Subject: Robotic lawn mower for our garden range

Hello,

Our dealers keep asking for a battery robotic lawn mower for private gardens of up to 1,500 m², which stays inside a buried boundary wire. We expect to sell 4,000 a year.

It must fit our mower garage: at most 600 mm long, 430 mm wide and 300 mm high. Owners carry it by hand, so 12 kg is the limit. It should cut a strip at least 220 mm wide, be adjustable at least from 30 to 50 mm of grass height, and leave no more than 80 mm uncut along a wall. The blade runs at 3,000 rpm. We want three hours of work from a charge, at an average of 43 W.

Gardens are rough. It has to climb and hold on a 40 % slope, and keep driving with one wheel 30 mm higher than the wheel across from it. When it runs into a tree or a chair ahead, it must notice and back off. It lives outdoors all season and gets hosed down: IPX5.

It has to use our present charging station. The mower drives in forwards and meets two sprung contacts, 52 mm apart about the centre line and 78 mm above the ground, which give 29.4 V and 2.3 A for a 25.9 V lithium-ion pack.

EN 50636-2-107 applies. The blade must stand still within 2 s of a stop command or of the mower being lifted. Owners start it and enter a code on the mower, and see its position on their phones.

We assemble here. Our suppliers cover machining, casting, sheet metal, plastics and rubber, springs, powder metal and electronics.

Regards,
Product management, garden machines

**Design reasoning**

**What the lawn and the station ask for**

I design for 10.5 kg, or 103 N.

- Slope of 40 %: 103 × 0.371 = 38 N, plus about 15 N to roll through grass. On two wheels of 74 mm radius that is 53 × 0.074 / 2 = 2.0 N m each.
- Collision at 0.39 m/s: ½ × 10.5 × 0.39² = 0.8 J.
- Energy: 43 W for 3 h is 129 Wh.

**Decisions**

1. **Two driven rear wheels and two front casters.** The rear wheels steer by their difference in speed, so there is no steering gear. A single front caster would save parts, but an 84 mm wheel with 26 mm trail sweeps 68 mm round its swivel, just where the station's contacts arrive. Two casters, 282 mm apart, leave the middle free for the contacts.

2. **The front axle swings.** Four wheels on a rigid body would leave one in the air on rough ground. The caster beam turns ±8° on a central shaft, so the casters can differ by 282 × sin 8° = 39 mm. A rear wheel 30 mm up tilts the body by 5°, which is also inside the range.

3. **The same shaft is the bumper's guide.** A separate bumper ahead of a fixed axle needs its own guide, spring and seals. Here the whole beam slides back 12 mm with the shaft, and a magnet on the shaft's stop arm signals after 2 mm.
   - The two bushes span 120 mm. A hit 165 mm off centre jams only above a friction of 120 / (2 × 165) = 0.36; the bushes are PTFE lined.
   - The spring should rise from 14 to 29 N, an estimate to be tested. It takes about 0.26 J. Two rubber buffers meet the tub over the last 4 mm and should take most of the rest. Each motor's rotor carries about 0.8 J more, which has to be braked after the signal; to be tested.

4. **A 250 mm blade, 175 mm ahead of the rear axle.** Its circle ends 68 mm inside the widest point. Its guard passes a few millimetres ahead of the battery trough, so a larger blade would need a longer wheelbase. The blade is a 2 mm hardened 420 stainless star on an aluminium hub, driven directly: 100 W at 3,000 rpm is 0.32 N m.

5. **Motor, blade and guard rise together.** With a sliding spindle and a fixed guard set for 60 mm, the blade would hang 32 mm below the guard's rim at the 25 mm setting. So the motor stands in an 80 mm aluminium tube that slides in two acetal drums, and the guard's rim stays 3 mm under the blade, with teeth for 4 mm more.
   - An M8 screw 56 mm to one side lifts it: 35 mm in 28 turns, four turns to a mark.
   - The drums span 55 mm, so the tube jams only above a friction of 55 / (2 × 56) = 0.49.

6. **Wheel drives.** A 30 W motor gives 0.057 N m at 5,000 rpm. Through 100:1, at about 70 % efficiency, that is 4.0 N m at 50 rpm, against the 2.0 needed. The gearbox is rated at 4.5 N m. With two thirds of the weight at the rear and a grip of 1, a tyre slips at about 2.5 N m, so normal driving can't overload the gears. A wedged wheel could, as the motor's peak gives 6.7 N m at the wheel, so the processor holds its current to 1.9 A instead of 2.8 A, which gives 4.5 N m. That is the full rating on an estimated efficiency, and a sudden wedge adds the rotor's momentum, so the gears' peak load is still to be worked out. A ball bearing in an aluminium flange carries the wheel close to its hub.

7. **The battery stands between the wheel motors.** It is 75 mm wide and leaves 4.5 mm to each motor's face, and 1.5 mm to the screw heads there. Over the casters it would take the rear axle's share from about 67 to 59 %, and the grip that the slope alone needs would rise from 0.60 to 0.68. Its 14 cells are the dearer ones of 3.5 Ah, which make 7 Ah. Cells of 2.5 Ah, of the same size, would last just 3.0 h when new, and 2.4 h when worn to 80 %.

8. **A closed tub with few openings.** The lid squeezes a 4.5 mm sponge cord to 3 mm. The keypad's gasket goes from 4 to 2.5 mm. O-rings seal the carrier tube, the height screw, the pivot sleeve and the drive flanges, lip seals the wheel shafts and the blade's spindle, and a rubber bellows the pivot shaft. A membrane vent evens out the pressure. The front beam has a sealed cap but drains below, so its boards need lacquer, which the model doesn't specify yet.

9. **Stop and lift fail safe.** The stop button carries two magnets. Each caster stem drops 10 mm when the mower is lifted and takes its magnet away from a sensor. The sensors signal while they see a magnet, so a broken wire also stops the mower. A latch then shorts the motor windings without the processor. That brakes the blade, and lets the wheels do no more than creep on a slope.

**Making, at 4,000 a year**

- *Injection moulding* pays for most large pieces: glass-filled PP for the stiff tub; ASA for lid, cover, keypad pod and beam, which stand in the sun; PP for deck, comb and guard, which take stones. Walls are 2.5 to 3.6 mm, with drafted ribs and rounded inside corners.
- *Glass-filled nylon* for wheel discs, caster hubs and carrier head.
- *Pressed rubber* for tyres, bellows, cover posts and nose pad; silicone for the keymat.
- *Turned aluminium* for flanges, sleeve, carrier tube, motor plate and blade hub. Bores that must line up are cut in one chucking.
- *Turned 303 stainless* for pivot shaft, height screw and stop stem.
- *Laser-cut stainless* for blade, clamp plates, stop arm and charging contacts.
- *Bent 8 mm rod* for caster stems; *sintered stainless* for the hexagonal wheel inserts.

**Bought parts**

Motors, gearboxes, 25.9 V 7 Ah pack, radio module, boundary coils, bearings, bushes, seals, buffers, magnets, vent and screws.

**Cables**

- Two sensor leads and two charging leads pass through the pivot shaft's 12 mm bore, in a slit rubber bung.
- Moulded forks hold the leads clear of the blade carrier. The blade motor's lead has a loop for its travel.
- Keypad and radio leads have coiled slack, so the lid can lie beside the tub.

**Assembly**

1. Vent and wheel drives into the tub, the drives from outside.
2. Height screw bushes, O-ring and drums; then the built-up carrier from above.
3. Bump board, and pivot sleeve with its clamp.
4. Built-up front axle from the front; then stop arm, nut and buffers from inside.
5. Main board and battery.
6. Lid with keypad pod and radio; then the cover, pressed onto four rubber posts.
7. Deck and comb, wheels, guard, hub and, last, the blade.

For service the cover pulls off, 14 screws free the lid, and the battery lifts straight out.

**Check against the brief**

| Target | Verdict |
|---|---|
| 600 × 430 × 300 mm | met: about 532 × 386 × 263 |
| 12 kg | met: 10.5 kg |
| Cut at least 220 mm wide | met: 250 mm |
| Height 30 to 50 mm | met: 25 to 60 mm |
| Uncut edge up to 80 mm | 68 mm with a wheel at the wall; whether it steers within the other 12 mm is to be tested |
| Blade at 3,000 rpm | met by the motor's rating |
| 3 h at 43 W | met: 25.9 × 7 / 43 = 4.2 h when new, and 3.4 h when worn to 80 % |
| 1,500 m² | 0.25 × 0.39 m/s sweeps 350 m²/h; coverage to be tested |
| Inside the boundary wire | two coils in the front beam are there; to be tested |
| 40 % slope | torque for the climb met twice over; grip to be tested; at a standstill with shorted windings it may creep, so holding is missed without brakes, and to be tested with them |
| Wheel 30 mm up | met: 39 mm at the casters, 5° of 8° at the rear |
| Collision ahead | signals at 2 mm when the beam is hit, to be tested; missed beyond its ends and above it |
| Start and code on the mower, position by phone | four keys and a radio module are there; to be tested |
| Charging station | voltage met: 7 × 4.2 = 29.4 V; height and spacing met: contacts 52 mm apart, with flat faces from 74 to 81 mm up; steering onto their 8 mm width, and room for the nose 15 mm ahead of them, are to be tested; the station's springs must push less than the bumper's 14 N, to be tested |
| Season outdoors, IPX5, EN 50636-2-107, blade stop in 2 s | to be tested; a lift by the rear alone isn't sensed at the casters, so its stop is missed |

**Weak spots, accepted or to be changed before release**

The model doesn't have the changes named here yet: it still has the narrower beam and the height screw set from below, and lacks a sensor for the cover, wheel brakes and lift sensing at the rear.

- The beam ends 168 mm off centre and 172 mm up, the mower at 193 and 263 mm. A post ahead of a wheel's outer edge, or a chair's rung above the beam, goes unnoticed. So the beam must be widened to 386 mm, and the cover needs a sensor.
- Hits from the side or rear don't move the bumper. So while the blade runs, the processor must let the mower back only briefly, over ground it has just mown, and turn only slowly; whether the guard then keeps feet from the blade is to be tested.
- Lifting only the rear leaves the casters loaded, so their lift sensors miss it. So the rear needs lift sensing of its own. The drives are screwed fast to the tub, so what should move there when the load goes has still to be worked out.
- The wheels have no parking brake, only shorted windings and the drag of the gears. At rest these windings give no torque, so each motor needs a spring-applied brake of 38 × 0.074 / 100 = 0.028 N m, as one wheel takes more than half the pull when the mower stands askew. Turning the battery by 90° could make room; that, and the brakes' current within the 43 W, are to be checked.
- Cutting height is set from below with a long key, and slowly. That brings the owner's hand to the blade, so it must be set from above, with the screw moved out from under the keypad pod's edge and sealed in the lid.
- Changing the battery means undoing 14 screws.

design.py (build123d, millimetres) builds the pieces and their assembly, and ends with product, the parts list, where each made piece names the folder of its shop programs. Its other words: bodies: what moves as one, the first standing still; joins: how the copies of a body hold; joints: a tree, each at 0 in the pose drawn; holds_by: the pair that keeps a setting, or hand, or load; lifted: off the floor for this move; stops: copies that meet at the end of a range; couples: gears, screws, belts and cables; rolls: how it runs on the floor; springs: their two ends; cables: drawn only; order: each copy with the way it comes from, and how far; show: about six seconds of the product at work; along: threaded on before the wire is fixed; bends: pressed aside as the other moves; in_place: wound, tied or threaded where it sits; yearly: how many are made in a year; spec: the ratings, loads, sizes and flows of such a product; turn: leaves its place by turning; drives: what moves each axis; unit: two parts of one bought reducer or screw. Part 1 of 3:

FILE: design.py
"""Boundary-wire robotic lawn mower with a swinging front axle. x: to its left, y: to the rear, origin under the rear axle."""

import functools
import math

from build123d import *


def both(*half):
    """Corners (x, y, radius) of an outline that is symmetric about x = 0, from its left half, front to rear."""
    return [*half, *((-x, y, r) for x, y, r in reversed(half) if x)]


def pairs(*points):
    return [(side * x, y) for x, y in points for side in SIDES]


def oblong(half_width, front, rear, radius):
    return both((half_width, front, radius), (half_width, rear, radius))


def circle_of(radius, count, first=0, about=(0, 0)):
    angles = [math.radians(first + 360 * k / count) for k in range(count)]
    return [(about[0] + radius * math.cos(a), about[1] + radius * math.sin(a)) for a in angles]


SIDES = (1, -1)
DRAFT = math.tan(math.radians(1.5))  # outer walls
RIB_DRAFT = math.tan(math.radians(0.6))  # ribs, bosses and bores
PILOT_42, PILOT_29 = 3.4, 2.3  # cored holes for ST4.2 and ST2.9 screws
CLEAR_42, CLEAR_M3, CLEAR_M4, CLEAR_M5 = 4.8, 3.4, 4.5, 5.5
BUSH_SEAT_D = 9.92  # press fit for a plain bush of 10
REAMED_SEAT_D = 9.98  # the same, reamed in line for a rod of 8
JOURNAL_D = 7.9  # runs in such a bush in a moulded seat
BOARD_T = 1.6
CORNER_R, ROOT_R, SEAT_R = 1.5, 0.8, 0.4  # inside corners of mouldings: between walls, at the roots of ribs and bosses, and where another piece sits close
LEAD_IN = math.tan(math.radians(18))  # where an O-ring is squeezed on its way in, ISO 3601-2

# Axes
AXLE_Z = 74
BLADE_Y, BLADE_D, BLADE_T = -175, 250, 2
CUT_HEIGHT, CUT_LOW, CUT_HIGH = 45, 25, 60  # as set
PIVOT_Z, SWING, BUMP, BUMP_TRIP = 138, 8, 12, 2  # swing and bump travel
CASTER_X, CASTER_Y, CASTER_R, TRAIL, DROP = 141, -391, 42, 26, 10
STOP_Y, STOP_D, STOP_TRAVEL, TOP_Z = -235, 43, 3, 263

# Tub
TUB_WALL, FLOOR_Z, RAIL_Z, RAIL_H, TONGUE_Z = 3.5, 100, 181, 14, 193
INSIDE_Z, FLANGE_Z, TUB_CORNER_R = FLOOR_Z + TUB_WALL, RAIL_Z - TUB_WALL, TUB_WALL / 2
RIM = both((48, -355, 250), (141, -328, 8), (148, -288, 8), (95, -270, 12), (96, -163, 16), (157, -113, 14), (153, 56, 20), (0, 63, 1200))
RAIL = both((48, -356.5, 250), (142.5, -329, 9), (150.5, -283, 200), (158.5, -113, 600), (154, 57, 21), (0, 64, 1200))
TUB = both((44, -350, 150), (89, -337, 10), (90, -160, 18), (148, -110, 14), (146, 50, 15), (0, 56, 1200))
GRIP = [(98, -262, 8), (131, -274, 5), (137, -134, 3), (98, -167, 12)]
EAR = [(68, -345, 4), (140.5, -325, 7), (147.5, -289, 7), (68, -262.5, 4)]
EAR_Z, EAR_LEAN = 115, 5
ARCH_R = 79
RAIL_MARKS, RAIL_MARK_D = pairs((144, -280), (146, -130)), 10
TROUGH_X, TROUGH_FRONT, TROUGH_REAR, TROUGH_Z = 113, -40, 47, 41
LID_SEAT_Z = 187
TAIL_SCREWS = pairs((56, 42))
LID_SCREWS = pairs((44, -331), (73, -228), (124, -100), (128, -25), (128, 33)) + TAIL_SCREWS
EAR_SCREWS = pairs((120, -308))
DECK_SCREWS = pairs((50, -253), (102, -126), (88, -90))
VENT_AT, VENT_THREAD_D, VENT_THREAD_LENGTH = (-62, -205), 12, 11

# Lid, cover and keypad pod
LID_WALL, LID_Z, CORD_D, CORD_INSET = 3, 199, 4.5, 4.5
ROOF_Z = LID_Z - LID_WALL
COVER = both((0, -406, 120), (41, -398, 8), (65, -368, 6), (135, -352, 18), (149, -286, 14), (95, -273, 16), (99, -166, 18), (160, -117, 14), (158, 32, 60), (151, 62, 16), (0, 70, 1500))
COVER_LINE = [(-420, 188), (-368, 204), (-283, 221.5), (-167, 239.5), (-70, 248.5), (-25, 246.5), (8, 238), (31, 229.2)]
TAIL_BLEND, TAIL_END, COVER_T, CROWN_R, SKIRT_Z = (42, 227.5), (82, 228), 3, 8000, 201
POSTS, POST_H, POST_D, POST_BOSS_D = pairs((86, -308), (108, 8)), 8, 13, 8
SKIRT_ROOT_R = 1.2
POD, POD_GASKET, POD_GASKET_WINDOW = (oblong(52 + grow, -280 - grow, -134 + grow, 17 + grow) for grow in (0, 2.5, -3))
POD_GASKET_T, POD_GASKET_SQUEEZE = 4, 1.5
POD_WALL, POD_Z, POD_FOOT_Z, POD_SEAT_Z, OVERLAY_T = 2.5, 252.5, LID_Z + POD_GASKET_T - POD_GASKET_SQUEEZE, 232, 0.5
POD_SCREWS = pairs((32, -263), (22, -145))
KEYS, KEY_D = pairs((28, -164), (28, -203)), 17.6
LAMPS, LAMP_D = [*pairs((10, -196)), (0, -173)], 4
ELECTRODES = pairs((4.4, -265))
KEYPAD_Z, KEYPAD_TAB_ROOT, KEYPAD_TAB_END = 241, -151, -141  # three screwed tabs between the pod's bosses hold the keymat's rear bead shut
KEYPAD_TAB_Y = (KEYPAD_TAB_ROOT + KEYPAD_TAB_END) / 2
KEYPAD_SCREWS = [*pairs((28, -183.5), (33, -228), (36, KEYPAD_TAB_Y)), (0, KEYPAD_TAB_Y)]
KEYPAD = both((23, -271, 2), (23, -254, 2), (41, -254, 2), (41, KEYPAD_TAB_END, 2), (28, KEYPAD_TAB_END, 2), (28, KEYPAD_TAB_ROOT, 2), (16, KEYPAD_TAB_ROOT, 2), (16, KEYPAD_TAB_END, 2))
STOP_GUIDE_FOOT, STOP_GUIDE_TOP, STOP_SEAT_Z, STOP_STEM_TOP = 219, POD_Z + OVERLAY_T, 260, 1.5
STOP_MAGNETS, STOP_MAGNET_Z, YOKE_PIN = pairs((13, 0)), KEYPAD_Z - 2.9, (0, -13)
YOKE_TOP, YOKE_T = STOP_GUIDE_FOOT - 1, 3
STOP_SPRING = dict(outer=15, wire=1, length=YOKE_TOP - YOKE_T - LID_Z)
KEYPAD_WAY = (-28, -212)
RADIO_X, RADIO_Y, RADIO_Z, RADIO_REACH = -72, 2, 188, 36
RADIO_SCREWS = [(RADIO_X, RADIO_Y + side * RADIO_REACH) for side in SIDES]

# Deck
DECK_WALL, COMB_Z, TOOTH_H, TOOTH_PITCH, SKIRT_TOP, CHAMFER_TOP = 3.2, 36, 5, 16, 60, 72
DECK = both((0, -321, 1200), (106, -316, 20), (172, -260, 14), (177, -190, 300), (180, -120, 300), (182, -30, 4))
DECK_TOP = both((0, -299.5, 1200), (74, -296, 30), (98, -268, 30), (92, -162, 20), (150, -111, 16), (148, -30, 4))
COLLAR_LINE = [(-240, 101), (-160, 108), (-112, 119), (-88, 124), (-42, 146)]
SLOTS = [((116, -283), (158, -253)), ((109, -254), (163, -221)), ((111, -227), (165, -194)), ((114, -201), (166, -169)), ((119, -175), (168, -145)), ((130, -146), (169, -120))]
SLOT_W, MOUTH_Z = 9, 52
COMB_SCREWS, COMB_SCREW_Z, COMB_SEAT_Y = (100, -100), 72, -297

# Casters
STEM_D, STEM_TOP, STEM_BEND_R, STEM_END = 8, 156, 11, 10
STEM_PATH = [(0, 0, STEM_TOP), (0, 0, 93), (-27, -11, 74), (-27, TRAIL, CASTER_R), (STEM_END, TRAIL, CASTER_R)]
CASTER_W, CASTER_RIM_R, CASTER_CAP_D, CASTER_GROOVES = 38, 34.5, 43, 14
STEM_SEAT_Z, STEM_TOWER_Z = 111, STEM_TOP - DROP - 1
CASTER_BEARINGS = (-7, 5)

# Front axle
BEAM = both((0, -456, 140), (38, -449, 6), (53, -435, 6), (112, -423, 400), (167, -405, 9), (168, -358, 9), (110, -373, 400), (52, -385, 5), (37, -400, 5), (0, -407, 100))
BEAM_WALL, BEAM_Z, SEAM_Z, SADDLE_TOP, WING_TOP = 3, 98, 152, 168.5, 172
CAP_WALL, LIP_TOP, STRIP, STRIP_GAP = 3.6, SEAM_Z + 2.5, 2, 1.4
BEAM_STEP = both((42, -460, 0), (52, -436, 0), (116, -355, 0))
CHIN, CHIN_Z, CONTACT_X, CONTACT_Y = oblong(35, -441, -417, 4), 71, 26, -432
NOSE_COVE, CHIN_COVE = 15, 6
CONTACT_T, CONTACT_W, CONTACT_H, CONTACT_R = 1.5, 8, 10, 3
TERMINAL_Z = BEAM_Z + BEAM_WALL + 2.4  # between two nuts
NUT_POCKET_AF, NUT_POCKET_DEPTH = 5.7, 2.6  # for the ISO 4032 M3 nut that clamps each contact to its screw, metal to metal
COILS, COIL_D, COIL_H, COIL_Z = pairs((54, -413)), 13.6, 22, 79
CAP_SCREWS = pairs((42, -428), (76, -393), (117, -385))
DRAINS = [(0, CONTACT_Y), *pairs((10, -421), (97, -392))]
PAD_W, PAD_Z, PAD_H, PAD_T = 62, 128, 36, 4.5
WING_BOARD_AT, WING_BOARD_TURN, WING_BOARD_Z = (94, -408), 12, STEM_TOP + 1
WING_BOARD = [(-38, -9, 3), (36, -9, 2), (42, -2.5, 1), (42, 2.5, 1), (36, 9, 2), (-38, 9, 3)]
WING_BOARD_HOLES, LIFT_SENSOR = [(-8, 0), (22, 0)], (39.4, 0)
SHAFT_D, SHAFT_HEAD_D, SHAFT_BORE, SHAFT_FRONT, SHAFT_SHOULDER, SHAFT_REAR = 18, 22, 12, -433, -391, -245.5
BUNG_D, BUNG_LENGTH = 15, 5.5
BUNG_HOLES = [*((p, 4) for p in pairs((2.7, -2.2))), *((p, 2.2) for p in pairs((2.2, 3)))]
SLEEVE_D, SLEEVE_HEAD_D, SLEEVE_FRONT, SLEEVE_SEAT, SLEEVE_REAR = 28, 40, -359, -349, -257
SLEEVE_GROOVE_D, SLEEVE_GROOVE_W, SLEEVE_GROOVE_Y, SLEEVE_LEAD = 25.2, 2.6, SLEEVE_SEAT + 2.9, 0.55  # for an O-ring 25 x 2, squeezed 0.45
THRUST_WASHER_T = 3
SLEEVE_NOSE_D, SLEEVE_NOSE = 26, SHAFT_SHOULDER + THRUST_WASHER_T + BUMP + 1
ARM_Y, ARM_T, ARM_REACH, ARM_H, ARM_MAGNET = SLEEVE_REAR + 1, 4, 52, 12, 17
SWING_STOP_X, BUFFER_X, BUFFER_D, BUFFER_H, BUFFER_STEM_D, BUFFER_SQUEEZE = 31, 45, 10, 10, 5, 4
CLAMP_W, CLAMP_T, CLAMP_X, CLAMP_DRAW, BEAM_CLAMP_Y, TUB_CLAMP_Y = 16, 5, 20, 0.2, -418, -296
SHAFT_FLAT, SLEEVE_FLAT, ARM_FLAT = 8.5, 12, 7.25
BELLOWS_R, BELLOWS_PITCH, BELLOWS_WALL, BELLOWS_NOSE = 27.5, 7, 1.4, -396
BUMP_BOARD, BUMP_BOARD_Z, BUMP_SCREWS = oblong(26, -271, -239, 2), 111, pairs((18, -246))

# Wheel drives, measured along the axle from the middle of the mower
TYRE_IN, TYRE_OUT, TYRE_ROOT_R, TYRE_BORE_R, TEETH, DISC_R, HUB_CAP_D, HALF_WIDTH = 138, 190, 63, 49, 16, 52, 38, 193
MOTOR_END, GEAR_IN, GEAR_FACE, MOUNT_X, FLANGE_X, NOSE_X = 42, 78, 121, 124, 130, 146
GEAR_RATIO, MOTOR_D, GEAR_D, MOUNT_BORE, FLANGE_D, LEAD_NOTCH = 100, 42, 32, 44, 74, 7
GEAR_SCREWS, FLANGE_SCREWS = circle_of(17.5, 4), circle_of(32.5, 4, 45)
OUTPUT_D, HEX_AF, HEX_X, INSERT_END, BEARING_X = 12, 10, 160, 178, 134
RIM_KEYS = 8

# Blade carrier, at the set cutting height
TUBE_D, TUBE_WALL, PLATE_Z, TUBE_Z, MOTOR_Z, HEAD_Z, HEAD_H = 80, 2, 60, 67, 76, 160, 12
TUBE_LEAD, TUBE_LEAD_R, PLATE_D = 0.7, 2, 78.4  # the plate passes the O-ring freely, and the tube's lead-in squeezes it by 0.55
HUB_D, HUB_TOP, HUB_SEAT_Z, SPINDLE_D, HUB_BORE, SPINDLE_END = 44, 63.5, 52, 10, 8, 52.5
KEY_W, KEY_LENGTH, KEY_Z, KEY_SUNK, KEYWAY_DEPTH = 2, 8, 58, 1.2, 1  # DIN 6885
BLADE_SCREWS, MOTOR_SCREWS, TIE_SCREWS = circle_of(15, 4, 45), circle_of(19, 4, 45), circle_of(33.5, 3, 60)
TIE_SEAT_Z, MOTOR_SEAT_Z = HEAD_Z + 9, 69.5
GUARD_R, GUARD_T, GUARD_Z, GUARD_TOOTH_H, GUARD_TEETH = BLADE_D / 2 + 5, 3, CUT_HEIGHT - 3, 4, 48
GUARD_SCREWS, GUARD_WINDOWS, GUARD_WINDOW_D = circle_of(33.5, 3), circle_of(64, 6), 36
DRUM_H, DRUM_SPIGOT = 9, 5.6
CHIMNEY_FOOT, CHIMNEY_TOP = 94, HEAD_Z - (CUT_HEIGHT - CUT_LOW) - DRUM_H
GLAND_Z = CHIMNEY_TOP - DRUM_SPIGOT - 4
DRUM_EARS = 60
DRUM_SCREWS = circle_of(54, 3, DRUM_EARS)
LIFT_X, LIFT_FOOT_Z, LIFT_SEAT_Z, LIFT_PITCH = 56, 93, 122, 1.25
LIFT_TOP = HEAD_Z + HEAD_H + CUT_HIGH - CUT_HEIGHT

# Battery and main board
BATTERY, BATTERY_Y, BATTERY_Z, BATTERY_PLAY = (75, 45, 140), 15, 52, 0.2
BATTERY_RIB_X, BATTERY_PAD_T = 19, 6
SENSOR_FORK, CHARGE_FORK, FORK_Z = (-72, -178), (78, -175), 116
SOCKETS = {"battery": (34, -38), "left motor": (60, -40), "right motor": (-60, -40), "blade motor": (0, -40), "charge": (14, -110), "keypad": (-20, -111), "bump": (-41, -111),
           "left wing": (-54, -111), "right wing": (-86, -111), "radio": (-90, -101)}
KEYPAD_SOCKET, BUMP_SOCKET, WING_SOCKET, WING_COIL_PADS = (0, -208), (-20, -263), (-22, 0), (-35, 0)
MAIN_BOARD, MAIN_Z, MAIN_SCREWS = oblong(100, -116, -14, 3), 134, [(0, -111), *pairs((72, -110), (92, -50))]


def outline(corners, inset=0.0, least=0.6):
    """A face in XY through anticlockwise corners (x, y, radius), set in by inset; no radius shrinks under least."""
    points, stops = [Vector(x, y) for x, y, _ in corners], []
    for k, (_, _, radius) in enumerate(corners):
        come, go = (points[k] - points[k - 1]).normalized(), (points[(k + 1) % len(points)] - points[k]).normalized()
        turn = math.atan2(come.cross(go).Z, come.dot(go))
        left, hand = Vector(-come.Y - go.Y, come.X + go.X).normalized(), math.copysign(1, turn)
        corner, r = points[k] + left * (inset / math.cos(turn / 2)), max(radius - hand * inset, least)
        reach, rise = r * math.tan(abs(turn) / 2), r / math.cos(turn / 2) - r
        stops.append([corner - come * reach, corner + left * (hand * rise), corner + go * reach] if radius else [corner])
    edges = []
    for last, stop in zip(stops[-1:] + stops, stops):
        edges += [Edge.make_line(last[-1], stop[0])] + ([Edge.make_three_point_arc(*stop)] if len(stop) > 1 else [])
    return Face(Wire(edges))


def plan(corners, z=0.0, inset=0.0, least=0.6):
    return outline(corners, inset, least).moved(Location((0, 0, z)))


def side_view(corners, x=0.0, inset=0.0):
    """The same across x; corners are (y, z, radius)."""
    return outline(corners, inset).moved(Plane.YZ.offset(x).location)


def profile(*corners):
    """A half section to revolve about z; corners are (r, z) or (r, z, radius)."""
    return outline([(*c, 0)[:3] for c in corners]).moved(Plane.XZ.location)


def stack(corners, *levels, least=0.6):
    """A drafted solid through one outline at several levels (z, inset)."""
    return Solid.make_loft([plan(corners, z, inset, least).outer_wire() for z, inset in levels], ruled=True)


def notches(shape, where=lambda middle: True):
    """The sharp inside corners of a shape: edges, chosen by their middles."""
    normals, found = {}, []
    for face in shape.faces():
        for edge in face.edges().filter_by(lambda edge: where(edge @ 0.5)):
            normal = face.normal_at(edge @ 0.5)
            if normals.setdefault(edge, normal).cross(normal).dot(edge % 0.5) > 0.55:
                found.append(edge)
    return found


def level(*heights):
    return lambda point: any(abs(point.Z - z) < 0.01 for z in heights)


def rib_round(corners, root, tip, outer, inner, draft=RIB_DRAFT):
    """A rib that follows an outline between two insets, and thins from root to tip."""
    lean, past = abs(tip - root) * draft, math.copysign(1, tip - root)
    return stack(corners, (root, outer), (tip, outer + lean)).cut(stack(corners, (root - past, inner + draft), (tip + past, inner - lean - draft)))


def rib(x, y, width, length, root, tip):
    """A straight drafted rib; width along x and length along y hold at its tip."""
    corners = [(x + a * width / 2, y + b * length / 2, 0) for a, b in ((-1, -1), (1, -1), (1, 1), (-1, 1))]
    return stack(corners, (root, -abs(tip - root) * RIB_DRAFT), (tip, 0))


def peg(d, root, tip, draft=RIB_DRAFT):
    """A boss or core pin along z, d across at its tip."""
    length = abs(tip - root)
    plane = Plane((0, 0, root), z_dir=(0, 0, tip - root))
    return Solid.make_cone(d / 2 + length * draft, d / 2, length, plane) if draft else Solid.make_cylinder(d / 2, length, plane)


def rod(d, start, end):
    return peg(d, start, end, 0)


def cored(d, mouth, floor):
    """A drafted hole for a screw or an insert, d across half way down."""
    return peg(d - abs(floor - mouth) * RIB_DRAFT, mouth, floor)


def along_x(z=AXLE_Z, side=1):
    """Lays a piece's z along an axle, outward on that side."""
    return Location((0, 0, z)) * Rotation(0, 0, 90 - 90 * side) * Rotation(0, 90, 0)


def along_y(z=PIVOT_Z, x=0):
    """Lays a piece's z along y; its own -y points up."""
    return Location((x, 0, z)) * Rotation(-90, 0, 0)


def towers(points, floor, top, d=10, pilot=PILOT_42, depth=14):
    """Screw towers on a floor, cored out from below."""
    with Locations(*points):
        add(peg(d, floor + 1, top))
        add(cored(pilot, top, top - depth), mode=Mode.SUBTRACT)
        add(peg(d - 4, floor - 1, top - depth - 3), mode=Mode.SUBTRACT)


def bosses(points, root, tip, d, pilot, depth):
    with Locations(*points):
        add(peg(d, root, tip))
        add(cored(pilot, tip, tip + math.copysign(depth, root - tip)), mode=Mode.SUBTRACT)


def left_and_right(shape):
    return [shape, shape.mirror(Plane.YZ)]


def wing_board_place(side):
    return Location((side * WING_BOARD_AT[0], WING_BOARD_AT[1], WING_BOARD_Z)) * Rotation(0, 0, 90 - side * (90 - WING_BOARD_TURN))


WING_SCREWS = [tuple((wing_board_place(side) * Location(hole)).position)[:2] for side in SIDES for hole in WING_BOARD_HOLES]


# ---- Body


def wheel_arch(radius):
    """Side view of the room round a drive wheel, open downward and to the rear, where its roof is a little higher."""
    return [(-radius - 2, 20, 0), (90, 20, 0), (90, AXLE_Z + radius + 0.3, 0), (-radius, AXLE_Z + radius, radius - 1)]


@functools.cache
def tub_form(inset):
    """The tub's hull, inset from its outside; when inset, its top runs on past the rail."""
    top = FLANGE_Z + 1 if inset == 0 else RAIL_Z + 1
    arch = Solid.make_loft([side_view(wheel_arch(ARCH_R), x, -inset - (abs(x) - TROUGH_X) * DRAFT).outer_wire() for x in (-165, 12 - TROUGH_X, TROUGH_X - 12, 165)], ruled=True)
    floor = FLOOR_Z + inset
    trough = [(TROUGH_FRONT + 2, TROUGH_Z, 12), (TROUGH_REAR - 3, TROUGH_Z, 12), (TROUGH_REAR, 170, 0), (-100, 170, 0), (-100, FLOOR_Z, 0), (TROUGH_FRONT, FLOOR_Z, 3)]
    with BuildPart() as hull:
        add(stack(TUB, (floor, inset + (FLANGE_Z - floor) * DRAFT), (top, inset + (FLANGE_Z - top) * DRAFT)))
        add(arch, mode=Mode.SUBTRACT)
        with BuildPart():  # trough for the gearmotors and the battery
            extrude(side_view(trough, -130, inset), 260, dir=(1, 0, 0))
            add(stack(oblong(TROUGH_X, -120, 70, 0), (30, inset + 70 * DRAFT), (175, inset - 75 * DRAFT)), mode=Mode.INTERSECT)
            with Locations(*TAIL_SCREWS):  # flutes in its rear wall, under two screw towers
                add(stack(oblong(5.6, -5.6, 30, 4), (30, -inset - 80 * DRAFT), (175, 15 * DRAFT - inset)), mode=Mode.SUBTRACT)
    return hull.part


def ear_forms(inset):
    """The tub's two bays under its front corners, inset from their outside."""
    return left_and_right(stack(EAR, (EAR_Z + inset, EAR_LEAN + inset), (FLANGE_Z + 1 + inset, 3 + inset), least=2.5 if inset else 0.6))


def drive_mount():
    """The ring and four bosses that a drive flange seats on, along z."""
    with BuildPart() as mount:
        add(peg(MOUNT_BORE + 7.6, TROUGH_X - 2.5, MOUNT_X))
        with Locations(*FLANGE_SCREWS):
            add(peg(9.6, TROUGH_X - 2.5, MOUNT_X))
    return mount.part


def drive_mount_holes():
    with BuildPart() as holes:
        add(peg(MOUNT_BORE, MOUNT_X + 1, TROUGH_X - 8))
        add(rod(MOUNT_BORE + 5, MOUNT_X - 1.5, MOUNT_X + 1))  # O-ring seat
        with Locations(*FLANGE_SCREWS):
            add(cored(5, MOUNT_X + 1, MOUNT_X - 10))
    return holes.part


def pivot_hole():
    """The sleeve's hole, with a rounded lead-in for its O-ring and a spot face for its head."""
    bore, spot, seat = SLEEVE_D / 2 + 0.15, SLEEVE_HEAD_D / 2 + 4, SLEEVE_SEAT
    section = profile((0, seat - 8), (spot, seat - 8), (spot, seat), (bore + SLEEVE_LEAD, seat), (bore, seat + SLEEVE_LEAD / LEAD_IN, 1), (bore, seat + 7), (0, seat + 7))
    return Solid.revolve(section, 360, Axis.Z).moved(along_y())


def bush_seats(sealed, other):
    """A bore for two flanged bushes of 8 x 10, one from each end, with room for an O-ring behind the first."""
    way, middle = math.copysign(1, other - sealed), (sealed + other) / 2
    return [rod(BUSH_SEAT_D, sealed - way, sealed + 9.9 * way), rod(BUSH_SEAT_D, other + way, other - 8.5 * way), peg(8.8, sealed + 9 * way, middle), peg(8.8, other - 8 * way, middle)]


def axle_stops():
    """On the left: the rib that the stop arm swings onto, and the buttressed one that its buffer meets."""
    back, top = ARM_Y + ARM_T + BUFFER_H + BUMP - BUFFER_SQUEEZE, PIVOT_Z + 12
    swung = Solid.make_box(50, 40, 20, Plane((0, ARM_Y - 10, PIVOT_Z - ARM_H / 2))).rotate(Axis((0, 0, PIVOT_Z), (0, 1, 0)), SWING)
    swing_stop = rib(SWING_STOP_X, ARM_Y + (ARM_T + BUMP) / 2, 2.4, ARM_T + BUMP + 4, FLOOR_Z + 1, PIVOT_Z - ARM_H / 2).cut(swung)
    with BuildPart(mode=Mode.PRIVATE) as abutment:
        add([rib(BUFFER_X, back + 1.3, 16, 2.4, FLOOR_Z + 1, top), *(rib(BUFFER_X + 5 * side, back + 9, 2, 14, FLOOR_Z + 1, top - 1) for side in SIDES)])
        fillet(notches(abutment.part), ROOT_R)
    return [swing_stop, abutment.part]


def battery_ribs():
    """On the left: the rib that the battery stands in, whose front also props the main board, and the one beside it."""
    half_width, half_depth = BATTERY[0] / 2 + BATTERY_PLAY, BATTERY[1] / 2 + BATTERY_PLAY
    room = rib(0, BATTERY_Y, 100, 2 * half_depth, MAIN_Z + 1, BATTERY_Z)
    cradle = rib(BATTERY_RIB_X, 5, 2.2, 100, TROUGH_Z, MAIN_Z).cut(room)
    return [*cradle.solids(), rib(half_width + 2, BATTERY_Y + 26, 2.2, 32, TROUGH_Z, MAIN_Z - 9)]


def cable_fork(x, y, d, low, count):
    """Two fingers that hold a stack of cables clear of the blade carrier."""
    fingers = [rib(x + side * (d / 2 + 1.3), y, 2.2, 8, FLOOR_Z + 1, low + (count + 0.5) * d) for side in SIDES]
    return [*fingers, rib(x, y, d + 2, 2, FLOOR_Z + 1, low - d / 2 - 0.1)]


def make_tub():
    blade_at, lip = (0, BLADE_Y), RAIL_Z - RAIL_H
    with BuildPart() as tub:
        # rail, with a grip on each side
        add(stack(RAIL, (lip, 0), (RAIL_Z - 1, 0.3), (RAIL_Z, 0.9)))
        add(stack(RAIL, (lip - 1, 2.6), (FLANGE_Z, 3.1)), mode=Mode.SUBTRACT)
        add(left_and_right(stack(GRIP, (lip, -2.6), (FLANGE_Z + 1, -3))))
        add(left_and_right(stack(GRIP, (lip - 1, 0.3), (RAIL_Z + 0.5, 0))), mode=Mode.SUBTRACT)
        with Locations(*RAIL_MARKS):
            add(rod(RAIL_MARK_D, RAIL_Z - 0.3, RAIL_Z + 1), mode=Mode.SUBTRACT)
        add([tub_form(0), *ear_forms(0)])
        add([tub_form(TUB_WALL), *ear_forms(TUB_WALL)], mode=Mode.SUBTRACT)
        fillet(notches(tub.part, lambda p: p.Z < lip), TUB_CORNER_R)
        fillet(notches(tub.part, level(FLANGE_Z)), ROOT_R)
        add(rib_round(RIM, RAIL_Z - 1, TONGUE_Z, CORD_INSET - 1.6, CORD_INSET + 1.6))  # tongue for the cord seal
        towers([p for p in LID_SCREWS if p[1] < -ARCH_R], FLOOR_Z, LID_SEAT_Z)
        towers([p for p in LID_SCREWS if p[1] > 0], AXLE_Z + ARCH_R + 0.5, LID_SEAT_Z)
        towers(EAR_SCREWS, EAR_Z, LID_SEAT_Z)
        towers([p for p in LID_SCREWS if -ARCH_R < p[1] < 0], AXLE_Z + ARCH_R - 3.5, LID_SEAT_Z)
        fillet(notches(tub.part, lambda p: abs(p.Z - AXLE_Z - ARCH_R) < 5 and p.Y > -ARCH_R), ROOT_R)
        # wheel drives
        with Locations(*[along_x(side=side) for side in SIDES]):
            add(drive_mount())
            add(drive_mount_holes(), mode=Mode.SUBTRACT)
        fillet(notches(tub.part, lambda p: abs(abs(p.X) - TROUGH_X + 1) < 1.5 and p.Z < FLOOR_Z + 5), ROOT_R)
        # chimney for the blade carrier, with a ledge under its O-ring, and the height screw's bearing
        with Locations(blade_at):
            add([peg(TUBE_D + 11, FLOOR_Z + 1, end) for end in (CHIMNEY_FOOT, CHIMNEY_TOP)])
            add([peg(TUBE_D + 4.9, CHIMNEY_TOP + 1, GLAND_Z), rod(TUBE_D + 0.6, GLAND_Z - 4, GLAND_Z + 1), peg(TUBE_D + 4.6, CHIMNEY_FOOT - 1, GLAND_Z - 3)], mode=Mode.SUBTRACT)
            with Locations(*DRUM_SCREWS):
                add([peg(8.8, FLOOR_Z + 1, end) for end in (CHIMNEY_FOOT, CHIMNEY_TOP)])
                add([cored(PILOT_42, CHIMNEY_FOOT, CHIMNEY_FOOT + 17), cored(PILOT_42, CHIMNEY_TOP, CHIMNEY_TOP - 17)], mode=Mode.SUBTRACT)
            with Locations((LIFT_X, 0)):
                add([peg(15, FLOOR_Z + 1, LIFT_SEAT_Z), peg(15, FLOOR_Z + 1, LIFT_FOOT_Z)])
                add(bush_seats(LIFT_FOOT_Z, LIFT_SEAT_Z), mode=Mode.SUBTRACT)
        # saddles, clamp towers and stops of the front axle
        add([rib(0, TUB_CLAMP_Y + 22 * end, 44, 2.2, FLOOR_Z + 1, PIVOT_Z - 2) for end in SIDES])
        add(rod(SLEEVE_D, TUB_CLAMP_Y - 25, TUB_CLAMP_Y + 25).moved(along_y()), mode=Mode.SUBTRACT)
        add([rod(SLEEVE_HEAD_D, SLEEVE_SEAT - 1, SLEEVE_SEAT + 2).moved(along_y()), rib(0, SLEEVE_SEAT + 3.3, 35, 2.4, FLOOR_Z + 1, PIVOT_Z + 17.5)])
        add(pivot_hole(), mode=Mode.SUBTRACT)
        towers(pairs((CLAMP_X, TUB_CLAMP_Y)), FLOOR_Z, PIVOT_Z + SLEEVE_FLAT - CLAMP_DRAW)
        add([stop for left in axle_stops() for stop in left_and_right(left)])
        add(cable_fork(*SENSOR_FORK, 4, FORK_Z, 3) + cable_fork(*CHARGE_FORK, 2.2, FORK_Z, 2))
        bosses(BUMP_SCREWS, FLOOR_Z + 1, BUMP_BOARD_Z, 6.5, PILOT_29, 8.5)
        # battery bay and main board
        with BuildPart():
            add([piece for left in battery_ribs() for piece in left_and_right(left)])
            add(tub_form(TUB_WALL / 2), mode=Mode.INTERSECT)
        fillet(notches(tub.part, lambda p: abs(abs(p.X) - BATTERY[0] / 2 - 2) < 3 and p.Y > BATTERY_Y and p.Z < MAIN_Z), ROOT_R)
        towers(MAIN_SCREWS, FLOOR_Z, MAIN_Z, 7.5, PILOT_29, 9)
        with Locations(*DECK_SCREWS):
            add(peg(9, FLOOR_Z + 1, FLOOR_Z + 17))
            add(cored(PILOT_42, FLOOR_Z - 1, FLOOR_Z + 14), mode=Mode.SUBTRACT)
        with Locations(VENT_AT):
            add(rod(VENT_THREAD_D + 0.3, FLOOR_Z - 1, INSIDE_Z + 1), mode=Mode.SUBTRACT)
        fillet(notches(tub.part, level(RAIL_Z, GLAND_Z)), SEAT_R)
        floors = level(FLOOR_Z, INSIDE_Z, EAR_Z + TUB_WALL, GLAND_Z - 3)
        fillet(notches(tub.part, lambda p: floors(p) and p.Y > SLEEVE_SEAT + 8), ROOT_R)
    return tub.part


def lid_wells():
    """Counterbores from above for the lid's screws."""
    return [peg(10, LID_Z + 1, LID_SEAT_Z + 3).moved(Location(p)) for p in LID_SCREWS + EAR_SCREWS]


def pod_tower_bores():
    """Counterbores from below for the pod's screws."""
    return [peg(9, ROOF_Z - 1, POD_SEAT_Z - 3).moved(Location(p)) for p in POD_SCREWS]


def spring_spigot(root, tip):
    """Centres one end of the stop button's spring."""
    return peg(STOP_SPRING["outer"] - 2.6, root, tip).cut(peg(8.6, 2 * tip - root, 2 * root - tip))


def make_lid():
    with BuildPart() as lid:
        add(stack(RIM, (RAIL_Z, 0), (LID_Z, 0.5)))
        fillet(lid.edges().group_by(Axis.Z)[-1], 2)
        add(stack(RIM, (RAIL_Z - 1, CORD_INSET - 2.3), (ROOF_Z, CORD_INSET - 1.9)), mode=Mode.SUBTRACT)
        add(rib_round(RIM, ROOF_Z + 1, RAIL_Z + 3, CORD_INSET + 2.3, CORD_INSET + 4.3))  # inner wall of the seal groove
        add([rib(0, y, width, 1.8, ROOF_Z + 1, ROOF_Z - 7) for y, width in ((-296, 270), (-115, 268), (-50, 280))])
        with Locations(*LID_SCREWS, *EAR_SCREWS):
            add(peg(14, ROOF_Z + 1, LID_SEAT_Z))
            add(rod(CLEAR_42, LID_SEAT_Z - 1, LID_Z), mode=Mode.SUBTRACT)
        with Locations(*POD_SCREWS):
            add(peg(13, ROOF_Z + 1, POD_SEAT_Z))
            add(rod(CLEAR_42, ROOF_Z, POD_SEAT_Z + 1), mode=Mode.SUBTRACT)
        add(lid_wells() + pod_tower_bores(), mode=Mode.SUBTRACT)
        add(rib_round(oblong(BATTERY[0] / 2, BATTERY_Y - BATTERY[1] / 2, BATTERY_Y + BATTERY[1] / 2, 3), ROOF_Z + 1, ROOF_Z - 12, -2.4, -BATTERY_PLAY, DRAFT))  # holds the battery's top
        with Locations(*POSTS):
            add([peg(POST_BOSS_D, ROOF_Z + 1, ROOF_Z - 5), peg(POST_BOSS_D, LID_Z - 1, LID_Z + POST_H)])
            add(cored(PILOT_42, LID_Z + POST_H + 1, LID_Z + POST_H - 13.5), mode=Mode.SUBTRACT)
        bosses(RADIO_SCREWS, ROOF_Z + 1, RADIO_Z, 6.5, PILOT_29, 8.5)
        with Locations((0, STOP_Y)):
            add(spring_spigot(LID_Z - 1, LID_Z + 3))
        with Locations(KEYPAD_WAY):
            add(rod(26, ROOF_Z - 1, LID_Z + 1), mode=Mode.SUBTRACT)
    return lid.part


def make_body_seal():
    """Sponge cord, glued end to end and pushed into the lid's groove, about its middle plane."""
    path = outline(RIM, CORD_INSET).outer_wire()
    with BuildPart() as seal:
        with BuildSketch(Plane(path @ 0, z_dir=path % 0)):
            Circle(CORD_D / 2)
        sweep(path=path)
    return seal.part


@functools.cache
def under_cover(depth):
    """All that lies more than depth under the cover's crowned top."""
    *line, blend, tail = [Vector(0, y, z - depth) for y, z in (*COVER_LINE, TAIL_BLEND, TAIL_END)]
    back, corners = Edge.make_spline(line), [blend, tail, Vector(0, tail.Y, 170), Vector(0, line[0].Y, 170), line[0]]
    crease = Edge.make_spline([line[-1], blend], tangents=[back % 1, (tail - blend).normalized()])
    section = Face(Wire([back, crease, *(Edge.make_line(a, b) for a, b in zip(corners, corners[1:]))]))
    crown = Axis((0, 0, 245 - CROWN_R), (0, 1, 0))
    return Solid.revolve(section.rotate(crown, -1.5), 3, crown)


def make_cover():
    with BuildPart() as cover:
        add(stack(COVER, (180, 0), (255, 0.8)))
        add(under_cover(0), mode=Mode.INTERSECT)
        add(under_cover(COVER_T), mode=Mode.SUBTRACT)
        with BuildPart():  # skirt, and four sockets
            add(rib_round(RIM, 250, SKIRT_Z, 2.6, 5.6))
            with Locations(*POSTS):
                add(peg(POST_D + 3.2, 245, SKIRT_Z + 1))
                add(peg(POST_D - 0.9, SKIRT_Z, 246), mode=Mode.SUBTRACT)
                add(torus(POST_D - 0.35, 1.6).moved(Location((0, 0, SKIRT_Z + 2.2))))  # ridge under the post's bead
            add(under_cover(COVER_T / 2), mode=Mode.INTERSECT)
        fillet(notches(cover.part, lambda p: p.Z > SKIRT_Z + 3), SKIRT_ROOT_R)
        add(stack(POD, (210, -1.3), (255, -1.8)), mode=Mode.SUBTRACT)
    return cover.part


def make_cover_post():
    """A rubber sleeve on a boss of the lid; its narrow bead is squeezed 0.3 by the cover's socket, behind a ridge."""
    r, bead, bore = POST_D / 2 - 0.25, POST_D / 2 + 0.28, POST_BOSS_D / 2
    with BuildPart() as post:
        revolve(profile((bore - 0.08, 0), (r + 3.2, 0), (r + 3.2, 3), (r, 3), (r, 4.7), (bead, 5.3), (bead, 6.2), (r - 0.4, POST_H + 0.2), (bore - 0.18, POST_H + 0.2)), Axis.Z)
    return post.part


def make_pod():
    under, board_top = POD_Z - POD_WALL, KEYPAD_Z + BOARD_T
    with BuildPart() as pod:
        add(stack(POD, (POD_FOOT_Z, -0.9), (POD_Z + 1, 0)))
        fillet(pod.edges().group_by(Axis.Z)[-1], 1.5)
        add(stack(POD, (POD_FOOT_Z - 1, POD_WALL - 0.9), (under, POD_WALL)), mode=Mode.SUBTRACT)
        fillet(notches(pod.part), POD_WALL / 2)
        add(stack(POD, (POD_Z, 3.6), (POD_Z + 2, 3.4)), mode=Mode.SUBTRACT)
        add(rib(0, -207, 66, 160, POD_Z + 2, POD_Z), mode=Mode.SUBTRACT)  # rain runs off at both ends
        with Locations((0, STOP_Y)):  # the stop button's guide stands above the rain
            add([peg(15, under + 1, end) for end in (STOP_GUIDE_FOOT, STOP_GUIDE_TOP)])
            add(bush_seats(STOP_GUIDE_TOP, STOP_GUIDE_FOOT), mode=Mode.SUBTRACT)
        bosses(POD_SCREWS, under + 1, POD_SEAT_Z, 8.5, PILOT_42, 17.5)
        bosses(KEYPAD_SCREWS[2:], under + 1, board_top, 6, PILOT_29, 8.5)
        with Locations(*ELECTRODES):
            add(peg(6.5, under + 1, board_top))
            add(rod(3.1, board_top - 1, POD_Z + 1), mode=Mode.SUBTRACT)
        fillet(notches(pod.part, level(under)), ROOT_R)
        bosses(KEYPAD_SCREWS[:2], under + 1, board_top, 6, PILOT_29, 8.5)  # the keymat seals round these
        for points, d in ((KEYS, KEY_D + 0.8), (LAMPS, LAMP_D + 0.4)):
            with Locations(*points):
                add(rod(d, under - 1, POD_Z + 1), mode=Mode.SUBTRACT)
    return pod.part


def make_pod_gasket():
    """Closed-cell EPDM sponge, soft enough to leave the lid flat between the pod's screws."""
    with BuildPart() as gasket:
        with BuildSketch():
            add(outline(POD_GASKET))
            add(outline(POD_GASKET_WINDOW), mode=Mode.SUBTRACT)
        extrude(amount=POD_GASKET_T)
    return gasket.part


OVERLAY = both((0, -257, 0), (9.5, -257, 6), (9.5, -275.5, 1.5), (47.8, -275.5, 13), (47.8, -138.5, 13))[1:]
OVERLAY_HOLES = [*((p, KEY_D + 1) for p in KEYS), *((p, LAMP_D + 0.6) for p in LAMPS), ((0, STOP_Y), 16)]


def make_overlay():
    with BuildPart() as overlay:
        with BuildSketch():
            add(outline(OVERLAY))
            for at, d in OVERLAY_HOLES:
                with Locations(at):
                    Circle(d / 2, mode=Mode.SUBTRACT)
        extrude(amount=OVERLAY_T)
    return overlay.part


KEYMAT, KEYMAT_TOP, SWITCH_H = oblong(41, -216, -151, 5), POD_Z - POD_WALL, 5.1


def make_keymat():
    """Four keys on thin webs and three light guides, with sealing beads that are squeezed between the pod's roof and the board."""
    top, r, face = KEYMAT_TOP, KEY_D / 2, POD_Z + OVERLAY_T + 0.6
    with BuildPart() as mat:
        add(stack(KEYMAT, (KEYPAD_Z + BOARD_T, 0), (top, 0.2)))
        add(stack(KEYMAT, (KEYPAD_Z, 1.6), (top - 1.6, 1.9)), mode=Mode.SUBTRACT)
        add(rib_round(KEYMAT, top - 0.5, top + 0.85, 0.4, 1.7))
        with Locations(*KEYS):
            add(Solid.revolve(profile((0, top - 1), (r, top - 1), (r - 0.1, face, 0.8), (0, face)), 360, Axis.Z))
            add(Solid.revolve(profile((2.5, top - 2), (r + 2, top - 2), (r + 2, top - 0.9), (r - 1.4, top - 0.9), (r - 1.5, face - 1.8), (2.5, face - 1.8)), 360, Axis.Z), mode=Mode.SUBTRACT)
            add(peg(4.8, top - 1, KEYPAD_Z + BOARD_T + SWITCH_H + 0.1))
        with Locations(*LAMPS):
            add(peg(LAMP_D, top - 1, POD_Z + OVERLAY_T))
        with Locations(*KEYPAD_SCREWS[:2]):
            add([peg(9.6, top - 1, KEYPAD_Z + BOARD_T), peg(9.2, top - 1, top + 0.85)])
            add([peg(6.4, KEYPAD_Z, top - 0.45), peg(6.4, top + 2, top - 0.45)], mode=Mode.SUBTRACT)
    return mat.part


STOP_SKIRT, STOP_STEM_FOOT = POD_Z + OVERLAY_T + STOP_TRAVEL + 0.3 - STOP_SEAT_Z, YOKE_TOP - STOP_SEAT_Z
YOKE = both((3.5, -17, 3), (18, -4.5, 4), (18, 4.5, 4), (5, 9, 5))


def make_stop_button():
    """Moulded over its stem; the origin is in the middle of its ceiling. Its boss ends the travel on the upper bush."""
    r, top = STOP_D / 2, TOP_Z - STOP_SEAT_Z
    with BuildPart() as button:
        revolve(profile((0, 0), (r - 2.3, 0), (r - 2.1, STOP_SKIRT), (r, STOP_SKIRT), (r - 0.2, top - 0.6, 2.5), (r / 2, top, 150), (0, top)), Axis.Z)
        add(peg(13, 1, STOP_GUIDE_TOP + 1 + STOP_TRAVEL - STOP_SEAT_Z))
        add(rod(JOURNAL_D, STOP_SKIRT, STOP_STEM_TOP), mode=Mode.SUBTRACT)
    return button.part


def make_stop_stem():
    """Knurled where the button is moulded on, with M4 in its foot."""
    r, foot = JOURNAL_D / 2, STOP_STEM_FOOT
    with BuildPart() as stem:
        revolve(profile((0, foot), (r - 0.5, foot), (r, foot + 0.5), (r, STOP_STEM_TOP), (0, STOP_STEM_TOP)), Axis.Z)
        add([rod(4, foot - 1, foot + 9), rod(3.3, foot, foot + 12)], mode=Mode.SUBTRACT)
    return stem.part


def make_stop_yoke():
    """Holds a magnet under each of the two stop sensors; its pin in the keypad board keeps it from turning."""
    under = YOKE_TOP - YOKE_T
    with BuildPart() as yoke:
        add(stack(YOKE, (under, 0), (YOKE_TOP, 0.1)))
        towers(STOP_MAGNETS, under, STOP_MAGNET_Z + 2, 7.5, 4.1, 2)
        with Locations(YOKE_PIN):
            add(peg(3.2, under + 1, KEYPAD_Z + BOARD_T + STOP_TRAVEL + 1))
        add(spring_spigot(under + 1, under - 3))
        add(rod(CLEAR_M4, under - 1, YOKE_TOP + 1), mode=Mode.SUBTRACT)
    return yoke.part


BATTERY_PAD = oblong(32, BATTERY_Y - 17, BATTERY_Y + 17, 4)


def make_battery_pad():
    with BuildPart() as pad:
        extrude(outline(BATTERY_PAD), BATTERY_PAD_T)
    return pad.part


# ---- Deck


def deck_form(inset):
    """The deck's dome, inset from its outside and open below."""
    low = COMB_Z - inset
    levels = [plan(DECK, low, inset), plan(DECK, SKIRT_TOP - 0.25 * inset, inset + 0.8), plan(DECK, CHAMFER_TOP - 0.8 * inset, 6.5 + 0.65 * inset), plan(DECK_TOP, FLOOR_Z - inset, 0.25 * inset)]
    return Solid.make_loft([level.outer_wire() for level in levels], ruled=True)


def deck_rear(grow=0.0):
    """What the drive wheels take out of the deck; its front leans 3 degrees for the mould's shut-off."""
    arch = [(-ARCH_R - 2.7, 20, 0), *wheel_arch(ARCH_R)[1:3], (4.5 - ARCH_R, AXLE_Z + ARCH_R, ARCH_R - 6)]
    return Solid.extrude(side_view(arch, -200, -grow), (400, 0, 0))


def deck_mouth():
    """Lets the grass in at the front."""
    return stack(oblong(92, -326, -309, 0), (COMB_Z - 1, -1), (MOUTH_Z, 0))


def deck_slots():
    slots = []
    for start, end in SLOTS:
        a, b = Vector(start), Vector(end)
        way = (b - a).normalized() * (SLOT_W / 2)
        across = Vector(-way.Y, way.X)
        corners = [a - across, b - across, b + way * 0.8, b + across, a + across, a - way * 0.8]
        slots += left_and_right(stack([(c.X, c.Y, 1.5) for c in corners], (66, 0.5), (101, -0.2)))
    return slots


def comb_gaps():
    gaps = []
    for (x0, y0, _), (x1, y1, _), first, count in ((DECK[1], DECK[2], 17, 5), (DECK[2], DECK[4], 10, 11)):
        way = Vector(x1 - x0, y1 - y0).normalized()
        for k in range(count):
            plane = Plane(Vector(x0, y0, COMB_Z) + way * (first + k * TOOTH_PITCH), x_dir=way, z_dir=(way.Y, -way.X, 0))
            gap = outline([(-4.1, -1, 0), (4.1, -1, 0), (3.1, TOOTH_H, 1), (-3.1, TOOTH_H, 1)])
            gaps += left_and_right(Solid.extrude(gap.moved(plane.offset(-7).location), plane.z_dir * 10))
    return gaps


def comb_screw_holes(length=25):
    holes = [peg(13, COMB_SEAT_Y - length, COMB_SEAT_Y - 3), rod(CLEAR_42, COMB_SEAT_Y - 4, COMB_SEAT_Y + 1)]
    return [holes[0].fuse(holes[1]).moved(along_y(COMB_SCREW_Z, x)) for x in COMB_SCREWS]


def make_deck():
    collar_top = [(COLLAR_LINE[0][0], 90, 0), (COLLAR_LINE[-1][0], 90, 0), *((y, z, 0) for y, z in reversed(COLLAR_LINE))]
    with BuildPart() as deck:
        add(deck_form(0))
        add(deck_form(DECK_WALL), mode=Mode.SUBTRACT)
        add(deck_slots() + comb_gaps(), mode=Mode.SUBTRACT)
        with BuildPart():  # collar round the tub
            add(stack(TUB, (FLOOR_Z - 2.5, -3.3), (FLOOR_Z + 0.5, -3.1), (FLOOR_Z + 3, -2.1), (FLOOR_Z + 7, -1.55), (150, -1.1)))
            add(stack(TUB, (FLOOR_Z - 3, 1.7), (151, 0.3)), mode=Mode.SUBTRACT)
            extrude(side_view(collar_top, -200), 400, dir=(1, 0, 0), mode=Mode.INTERSECT)
        with BuildPart():  # seats for the comb
            add([rib(x, COMB_SEAT_Y - 10.1, 17, 20, FLOOR_Z, COMB_SCREW_Z - 8.5) for x in COMB_SCREWS])
            add(deck_form(DECK_WALL - 1.2), mode=Mode.INTERSECT)
        add(deck_rear(), mode=Mode.SUBTRACT)
        add(stack(oblong(79, -241, -20, 14), (FLOOR_Z - 6, 0.1), (FLOOR_Z + 1, 0)), mode=Mode.SUBTRACT)
        add(deck_mouth(), mode=Mode.SUBTRACT)
        add(comb_screw_holes(), mode=Mode.SUBTRACT)
        with Locations(*DECK_SCREWS):
            add(rod(CLEAR_42, FLOOR_Z - 4, FLOOR_Z + 1), mode=Mode.SUBTRACT)
    return deck.part


COMB_BOW, COMB_FRONT, COMB_T = [(0, -323), (56, -323), (86, COMB_SEAT_Y), (107, COMB_SEAT_Y)], -329, 3


def comb_band(front, rear):
    """The bowed strip of the front comb between two offsets along y."""
    line = [(-x, y) for x, y in COMB_BOW[:0:-1]] + COMB_BOW[1:]
    return Solid.extrude(plan([(x, y + front, 0) for x, y in line] + [(x, y + rear, 0) for x, y in reversed(line)], 20), (0, 0, 80))


def along_comb(edge):
    """An outline (x, z, radius), drafted forward from the comb's seats."""
    return Solid.make_loft([outline(edge, inset).moved(Plane.XZ.offset(-y).location).outer_wire() for y, inset in ((COMB_SEAT_Y + 4, 0), (COMB_FRONT, 0.55))], ruled=True)


def make_front_comb():
    """Combs the grass upright ahead of the blade guard; a flange stiffens it, and its lip leans on the deck's front wall."""
    root, bar = COMB_Z + 10, MOUTH_Z - 0.4
    teeth = [corner for x in range(-80, 81, TOOTH_PITCH) for corner in ((x - 4.5, root, 0), (x - 3.4, COMB_Z + 0.6, 0), (x + 3.4, COMB_Z + 0.6, 0), (x + 4.5, root, 0))]
    ends = [(105.5, root, 0), (105.5, COMB_SCREW_Z + 4.4, 4), (93, COMB_SCREW_Z + 4.4, 4), (74, bar, 0), (52, bar, 0), (46, bar + 11, 3)]
    with BuildPart() as comb:
        add(along_comb(teeth + ends + [(-x, z, r) for x, z, r in reversed(ends)]))
        add(comb_band(0, COMB_T), mode=Mode.INTERSECT)
        with BuildPart():
            add(along_comb(oblong(78, bar - 4.4, bar - 0.6, 0)))
            add(comb_band(-9, 1), mode=Mode.INTERSECT)
        with Locations(*[along_y(COMB_SCREW_Z, x) for x in COMB_SCREWS]):
            add(peg(7.6, COMB_SEAT_Y + 2, COMB_SEAT_Y + 11))
            add(cored(PILOT_42, COMB_SEAT_Y - 1, COMB_SEAT_Y + 12), mode=Mode.SUBTRACT)
    return comb.part


# ---- Front axle


def beam_form(inset):
    """The beam's lower shell with its coil pockets, inset from its outside."""
    floor, lean = BEAM_Z + inset, (SEAM_Z - BEAM_Z - inset) * DRAFT
    with BuildPart() as form:
        add(stack(BEAM, (floor, inset + lean), (SEAM_Z + inset, inset - inset * DRAFT), least=2.5))
        fillet(form.edges().group_by(Axis.Z)[0], max(3.6 - inset, CORNER_R))
        with Locations((0, CHIN[0][1] - 0.5 - NOSE_COVE, PAD_Z - PAD_H / 2 - NOSE_COVE)):  # cove from the pad to the chin
            Cylinder(NOSE_COVE + inset, 130, rotation=(0, 90, 0), mode=Mode.SUBTRACT)
        with Locations(*COILS):
            add(peg(COIL_D + 0.3 + 2 * (BEAM_WALL - inset), BEAM_Z + 5, COIL_Z - BEAM_WALL + inset))
    return form.part


def shaft_hole(length=16):
    return rod(SHAFT_HEAD_D + 0.2, -411, length - 411).moved(along_y())

def beam_bores():
    """What is cored from below: counterbores for the cap's screws, and recesses for the casters' collars."""
    return [peg(9, BEAM_Z - CHIN_COVE - 1, SEAM_Z - 3).moved(Location(p)) for p in CAP_SCREWS] + [peg(19, BEAM_Z - 1, STEM_SEAT_Z).moved(Location(p)) for p in pairs((CASTER_X, CASTER_Y))]


def shaft_bed():
    """The open slot that the shaft lies in, and whose end it butts against."""
    r = SHAFT_HEAD_D / 2
    slot = outline([(-r - 0.1, -10, 0), (r + 0.1, -10, 0), (r, 0, 0), (-r, 0, 0)]).moved(Location((0, 0, SHAFT_FRONT)))
    return rod(SHAFT_HEAD_D, SHAFT_FRONT, -406).fuse(Solid.extrude(slot, (0, 0, -406 - SHAFT_FRONT))).moved(along_y())


def chin_cove():
    """Blends the chin's left side into the beam's floor."""
    x, r = CHIN[0][0] + 0.3, CHIN_COVE
    section = outline([(x - 1, BEAM_Z - r - 0.5, 0), (x, BEAM_Z - r - 0.5, 0), (x + 0.2, BEAM_Z - 0.1, r), (x + r + 1, BEAM_Z, 0), (x + r + 1, BEAM_Z + 1, 0), (x - 1, BEAM_Z + 1, 0)])
    return Solid.extrude(section.moved(Plane.XZ.offset(410).location), (0, -40, 0)).intersect(rib(0, (CHIN[0][1] + CHIN[1][1]) / 2, 100, 17, BEAM_Z + 2, BEAM_Z - r - 1)).solid()


def make_beam():
    with BuildPart() as beam:
        add(beam_form(0))
        add(rib_round(BEAM, SEAM_Z - 1, LIP_TOP, 1.7, BEAM_WALL + 0.5))  # lip under the cap's seal
        add(beam_form(BEAM_WALL), mode=Mode.SUBTRACT)
        # saddle, thrust ribs from the nose and braced towers for the shaft, caster towers, towers for cap and boards
        with BuildPart():
            top = PIVOT_Z + 5
            add([rib(0, BEAM_CLAMP_Y - 9, 2 * CLAMP_X + 1.8, 2, BEAM_Z + 1, top), rib(0, BEAM_CLAMP_Y + 4, 2, 26, BEAM_Z + 1, PIVOT_Z - 2)])
            for side in SIDES:
                add([rib(side * CLAMP_X, BEAM_CLAMP_Y + 5, 1.8, 30, BEAM_Z + 1, top), rib(side * (BUNG_D / 2 + 1.8), SHAFT_FRONT - 11.8, 2.2, 24, BEAM_Z + 1, top)])
            add(beam_form(BEAM_WALL / 2), mode=Mode.INTERSECT)
            add(shaft_bed(), mode=Mode.SUBTRACT)
        fillet(notches(beam.part, lambda p: p.Y < SHAFT_FRONT and BEAM_Z < p.Z < SEAM_Z - 1), CORNER_R)
        add(shaft_hole(), mode=Mode.SUBTRACT)
        towers(pairs((CLAMP_X, BEAM_CLAMP_Y)), BEAM_Z, PIVOT_Z + SHAFT_FLAT - CLAMP_DRAW)
        fillet(notches(beam.part, lambda p: abs(p.X) < CONTACT_X and p.Y > BEAM_CLAMP_Y - 11 and BEAM_Z + 1 < p.Z < PIVOT_Z - SHAFT_HEAD_D / 2 - 1), ROOT_R)
        towers(WING_SCREWS, BEAM_Z, WING_BOARD_Z, 7.5, PILOT_29, 9)
        with Locations(*CAP_SCREWS):
            add(peg(13, BEAM_Z + 1, SEAM_Z))
            add(rod(CLEAR_42, SEAM_Z - 4, SEAM_Z + 1), mode=Mode.SUBTRACT)
        with Locations(*pairs((CASTER_X, CASTER_Y))):
            add([peg(24, BEAM_Z + 1, STEM_SEAT_Z + 3), peg(15, STEM_SEAT_Z + 1, STEM_TOWER_Z)])
            add([rib(0, 11, 2, 11, BEAM_Z + 1, STEM_TOWER_Z - 14), rib(10, 0, 9, 2, BEAM_Z + 1, STEM_TOWER_Z - 14)])
            add(rod(REAMED_SEAT_D, STEM_SEAT_Z - 1, STEM_TOWER_Z + 1), mode=Mode.SUBTRACT)
        floors = level(BEAM_Z, BEAM_Z + BEAM_WALL)
        fillet(notches(beam.part, lambda p: abs(p.X) > CONTACT_X + 2 and floors(p) or abs(p.X) > CASTER_X - 15 and p.Z < SEAM_Z - 1), ROOT_R)
        add(left_and_right(chin_cove()))
        add(beam_bores(), mode=Mode.SUBTRACT)
        fillet(notches(beam.part, level(STEM_SEAT_Z)), ROOT_R)
        # chin, open below and behind, with a boss for each charging contact
        with BuildPart():
            add(rib_round(CHIN, BEAM_Z + 1, CHIN_Z + 2, -0.5, 2.6, DRAFT / 2))
            add(rib(0, BEAM_CLAMP_Y, 2 * CLAMP_X + 16, 12, CHIN_Z, BEAM_Z + 2), mode=Mode.SUBTRACT)
        with Locations(*pairs((CONTACT_X, CONTACT_Y))):
            add(peg(8.6, BEAM_Z + 1, CHIN_Z))
            add(stack(hexagon(NUT_POCKET_AF), (CHIN_Z, 0), (CHIN_Z + NUT_POCKET_DEPTH, NUT_POCKET_DEPTH * RIB_DRAFT)), mode=Mode.SUBTRACT)
        fillet(notches(beam.part, lambda p: level(BEAM_Z)(p) and abs(p.X) < CHIN[0][0] - 2 and CHIN[0][1] + 2 < p.Y < BEAM_CLAMP_Y - 7), ROOT_R)
        with Locations(*pairs((CONTACT_X, CONTACT_Y)), *DRAINS):
            add(peg(CLEAR_M3, CHIN_Z - 1, BEAM_Z + BEAM_WALL + 1), mode=Mode.SUBTRACT)
        with Locations(*COILS):  # the pockets drain too
            add(rod(3, COIL_Z - BEAM_WALL - 1, COIL_Z + 1), mode=Mode.SUBTRACT)
    return beam.part


def cap_form(inset):
    with BuildPart() as form:
        add(stack(BEAM, (SEAM_Z - inset, inset), (164 - 0.2 * inset, inset + 0.3), (169.5 - 0.65 * inset, 2 + 0.8 * inset), (WING_TOP - inset, 4.8 + 0.4 * inset)))
        add(stack(BEAM_STEP, (SADDLE_TOP - inset, -0.4 * inset), (WING_TOP + 1, -0.4 * inset - 0.8 * (WING_TOP + 1 - SADDLE_TOP + inset))), mode=Mode.SUBTRACT)
    return form.part


def make_beam_cap():
    with BuildPart() as cap:
        add(cap_form(0))
        add(cap_form(CAP_WALL), mode=Mode.SUBTRACT)
        fillet(notches(cap.part, lambda p: p.Z < WING_TOP - CAP_WALL + 0.05), ROOT_R)
        add(stack(BEAM, (SEAM_Z - 1, 1.3), (LIP_TOP + STRIP_GAP, 1.5)), mode=Mode.SUBTRACT)
        add(rib_round(BEAM, SEAM_Z - 1, SEAM_Z + 0.7, -1, 2), mode=Mode.SUBTRACT)  # shadow gap
        bosses(CAP_SCREWS[:4], SADDLE_TOP - 2, SEAM_Z, 8.5, PILOT_42, 12.5)
        bosses(CAP_SCREWS[4:], WING_TOP - 2, SEAM_Z, 8.5, PILOT_42, 15)
        fillet(notches(cap.part, level(SADDLE_TOP - CAP_WALL, WING_TOP - CAP_WALL)), ROOT_R)
    return cap.part


def make_beam_seal():
    """Sponge strip, stuck into the cap's rebate and squeezed on the beam's lip."""
    top = LIP_TOP + STRIP_GAP
    with BuildPart() as seal:
        add(rib_round(BEAM, top - STRIP, top, 1.55, 1.55 + STRIP, 0))
    return seal.part


def beam_skin(inset):
    return stack(BEAM, (BEAM_Z, inset + (SEAM_Z - BEAM_Z) * DRAFT), (SEAM_Z, inset))


def make_nose_pad():
    edge = oblong(PAD_W / 2, PAD_Z - PAD_H / 2, PAD_Z + PAD_H / 2, 4)
    with BuildPart() as pad:
        loft([outline(edge, inset).moved(Plane.XZ.offset(-y).location) for y, inset in ((-446, 0), (-461, 1.8))], ruled=True)
        add(beam_skin(-PAD_T), mode=Mode.INTERSECT)
        add(beam_skin(0), mode=Mode.SUBTRACT)
    return pad.part


CONTACT_REACH, CONTACT_TAIL = CONTACT_Y - CHIN[0][1] + 0.9, 7
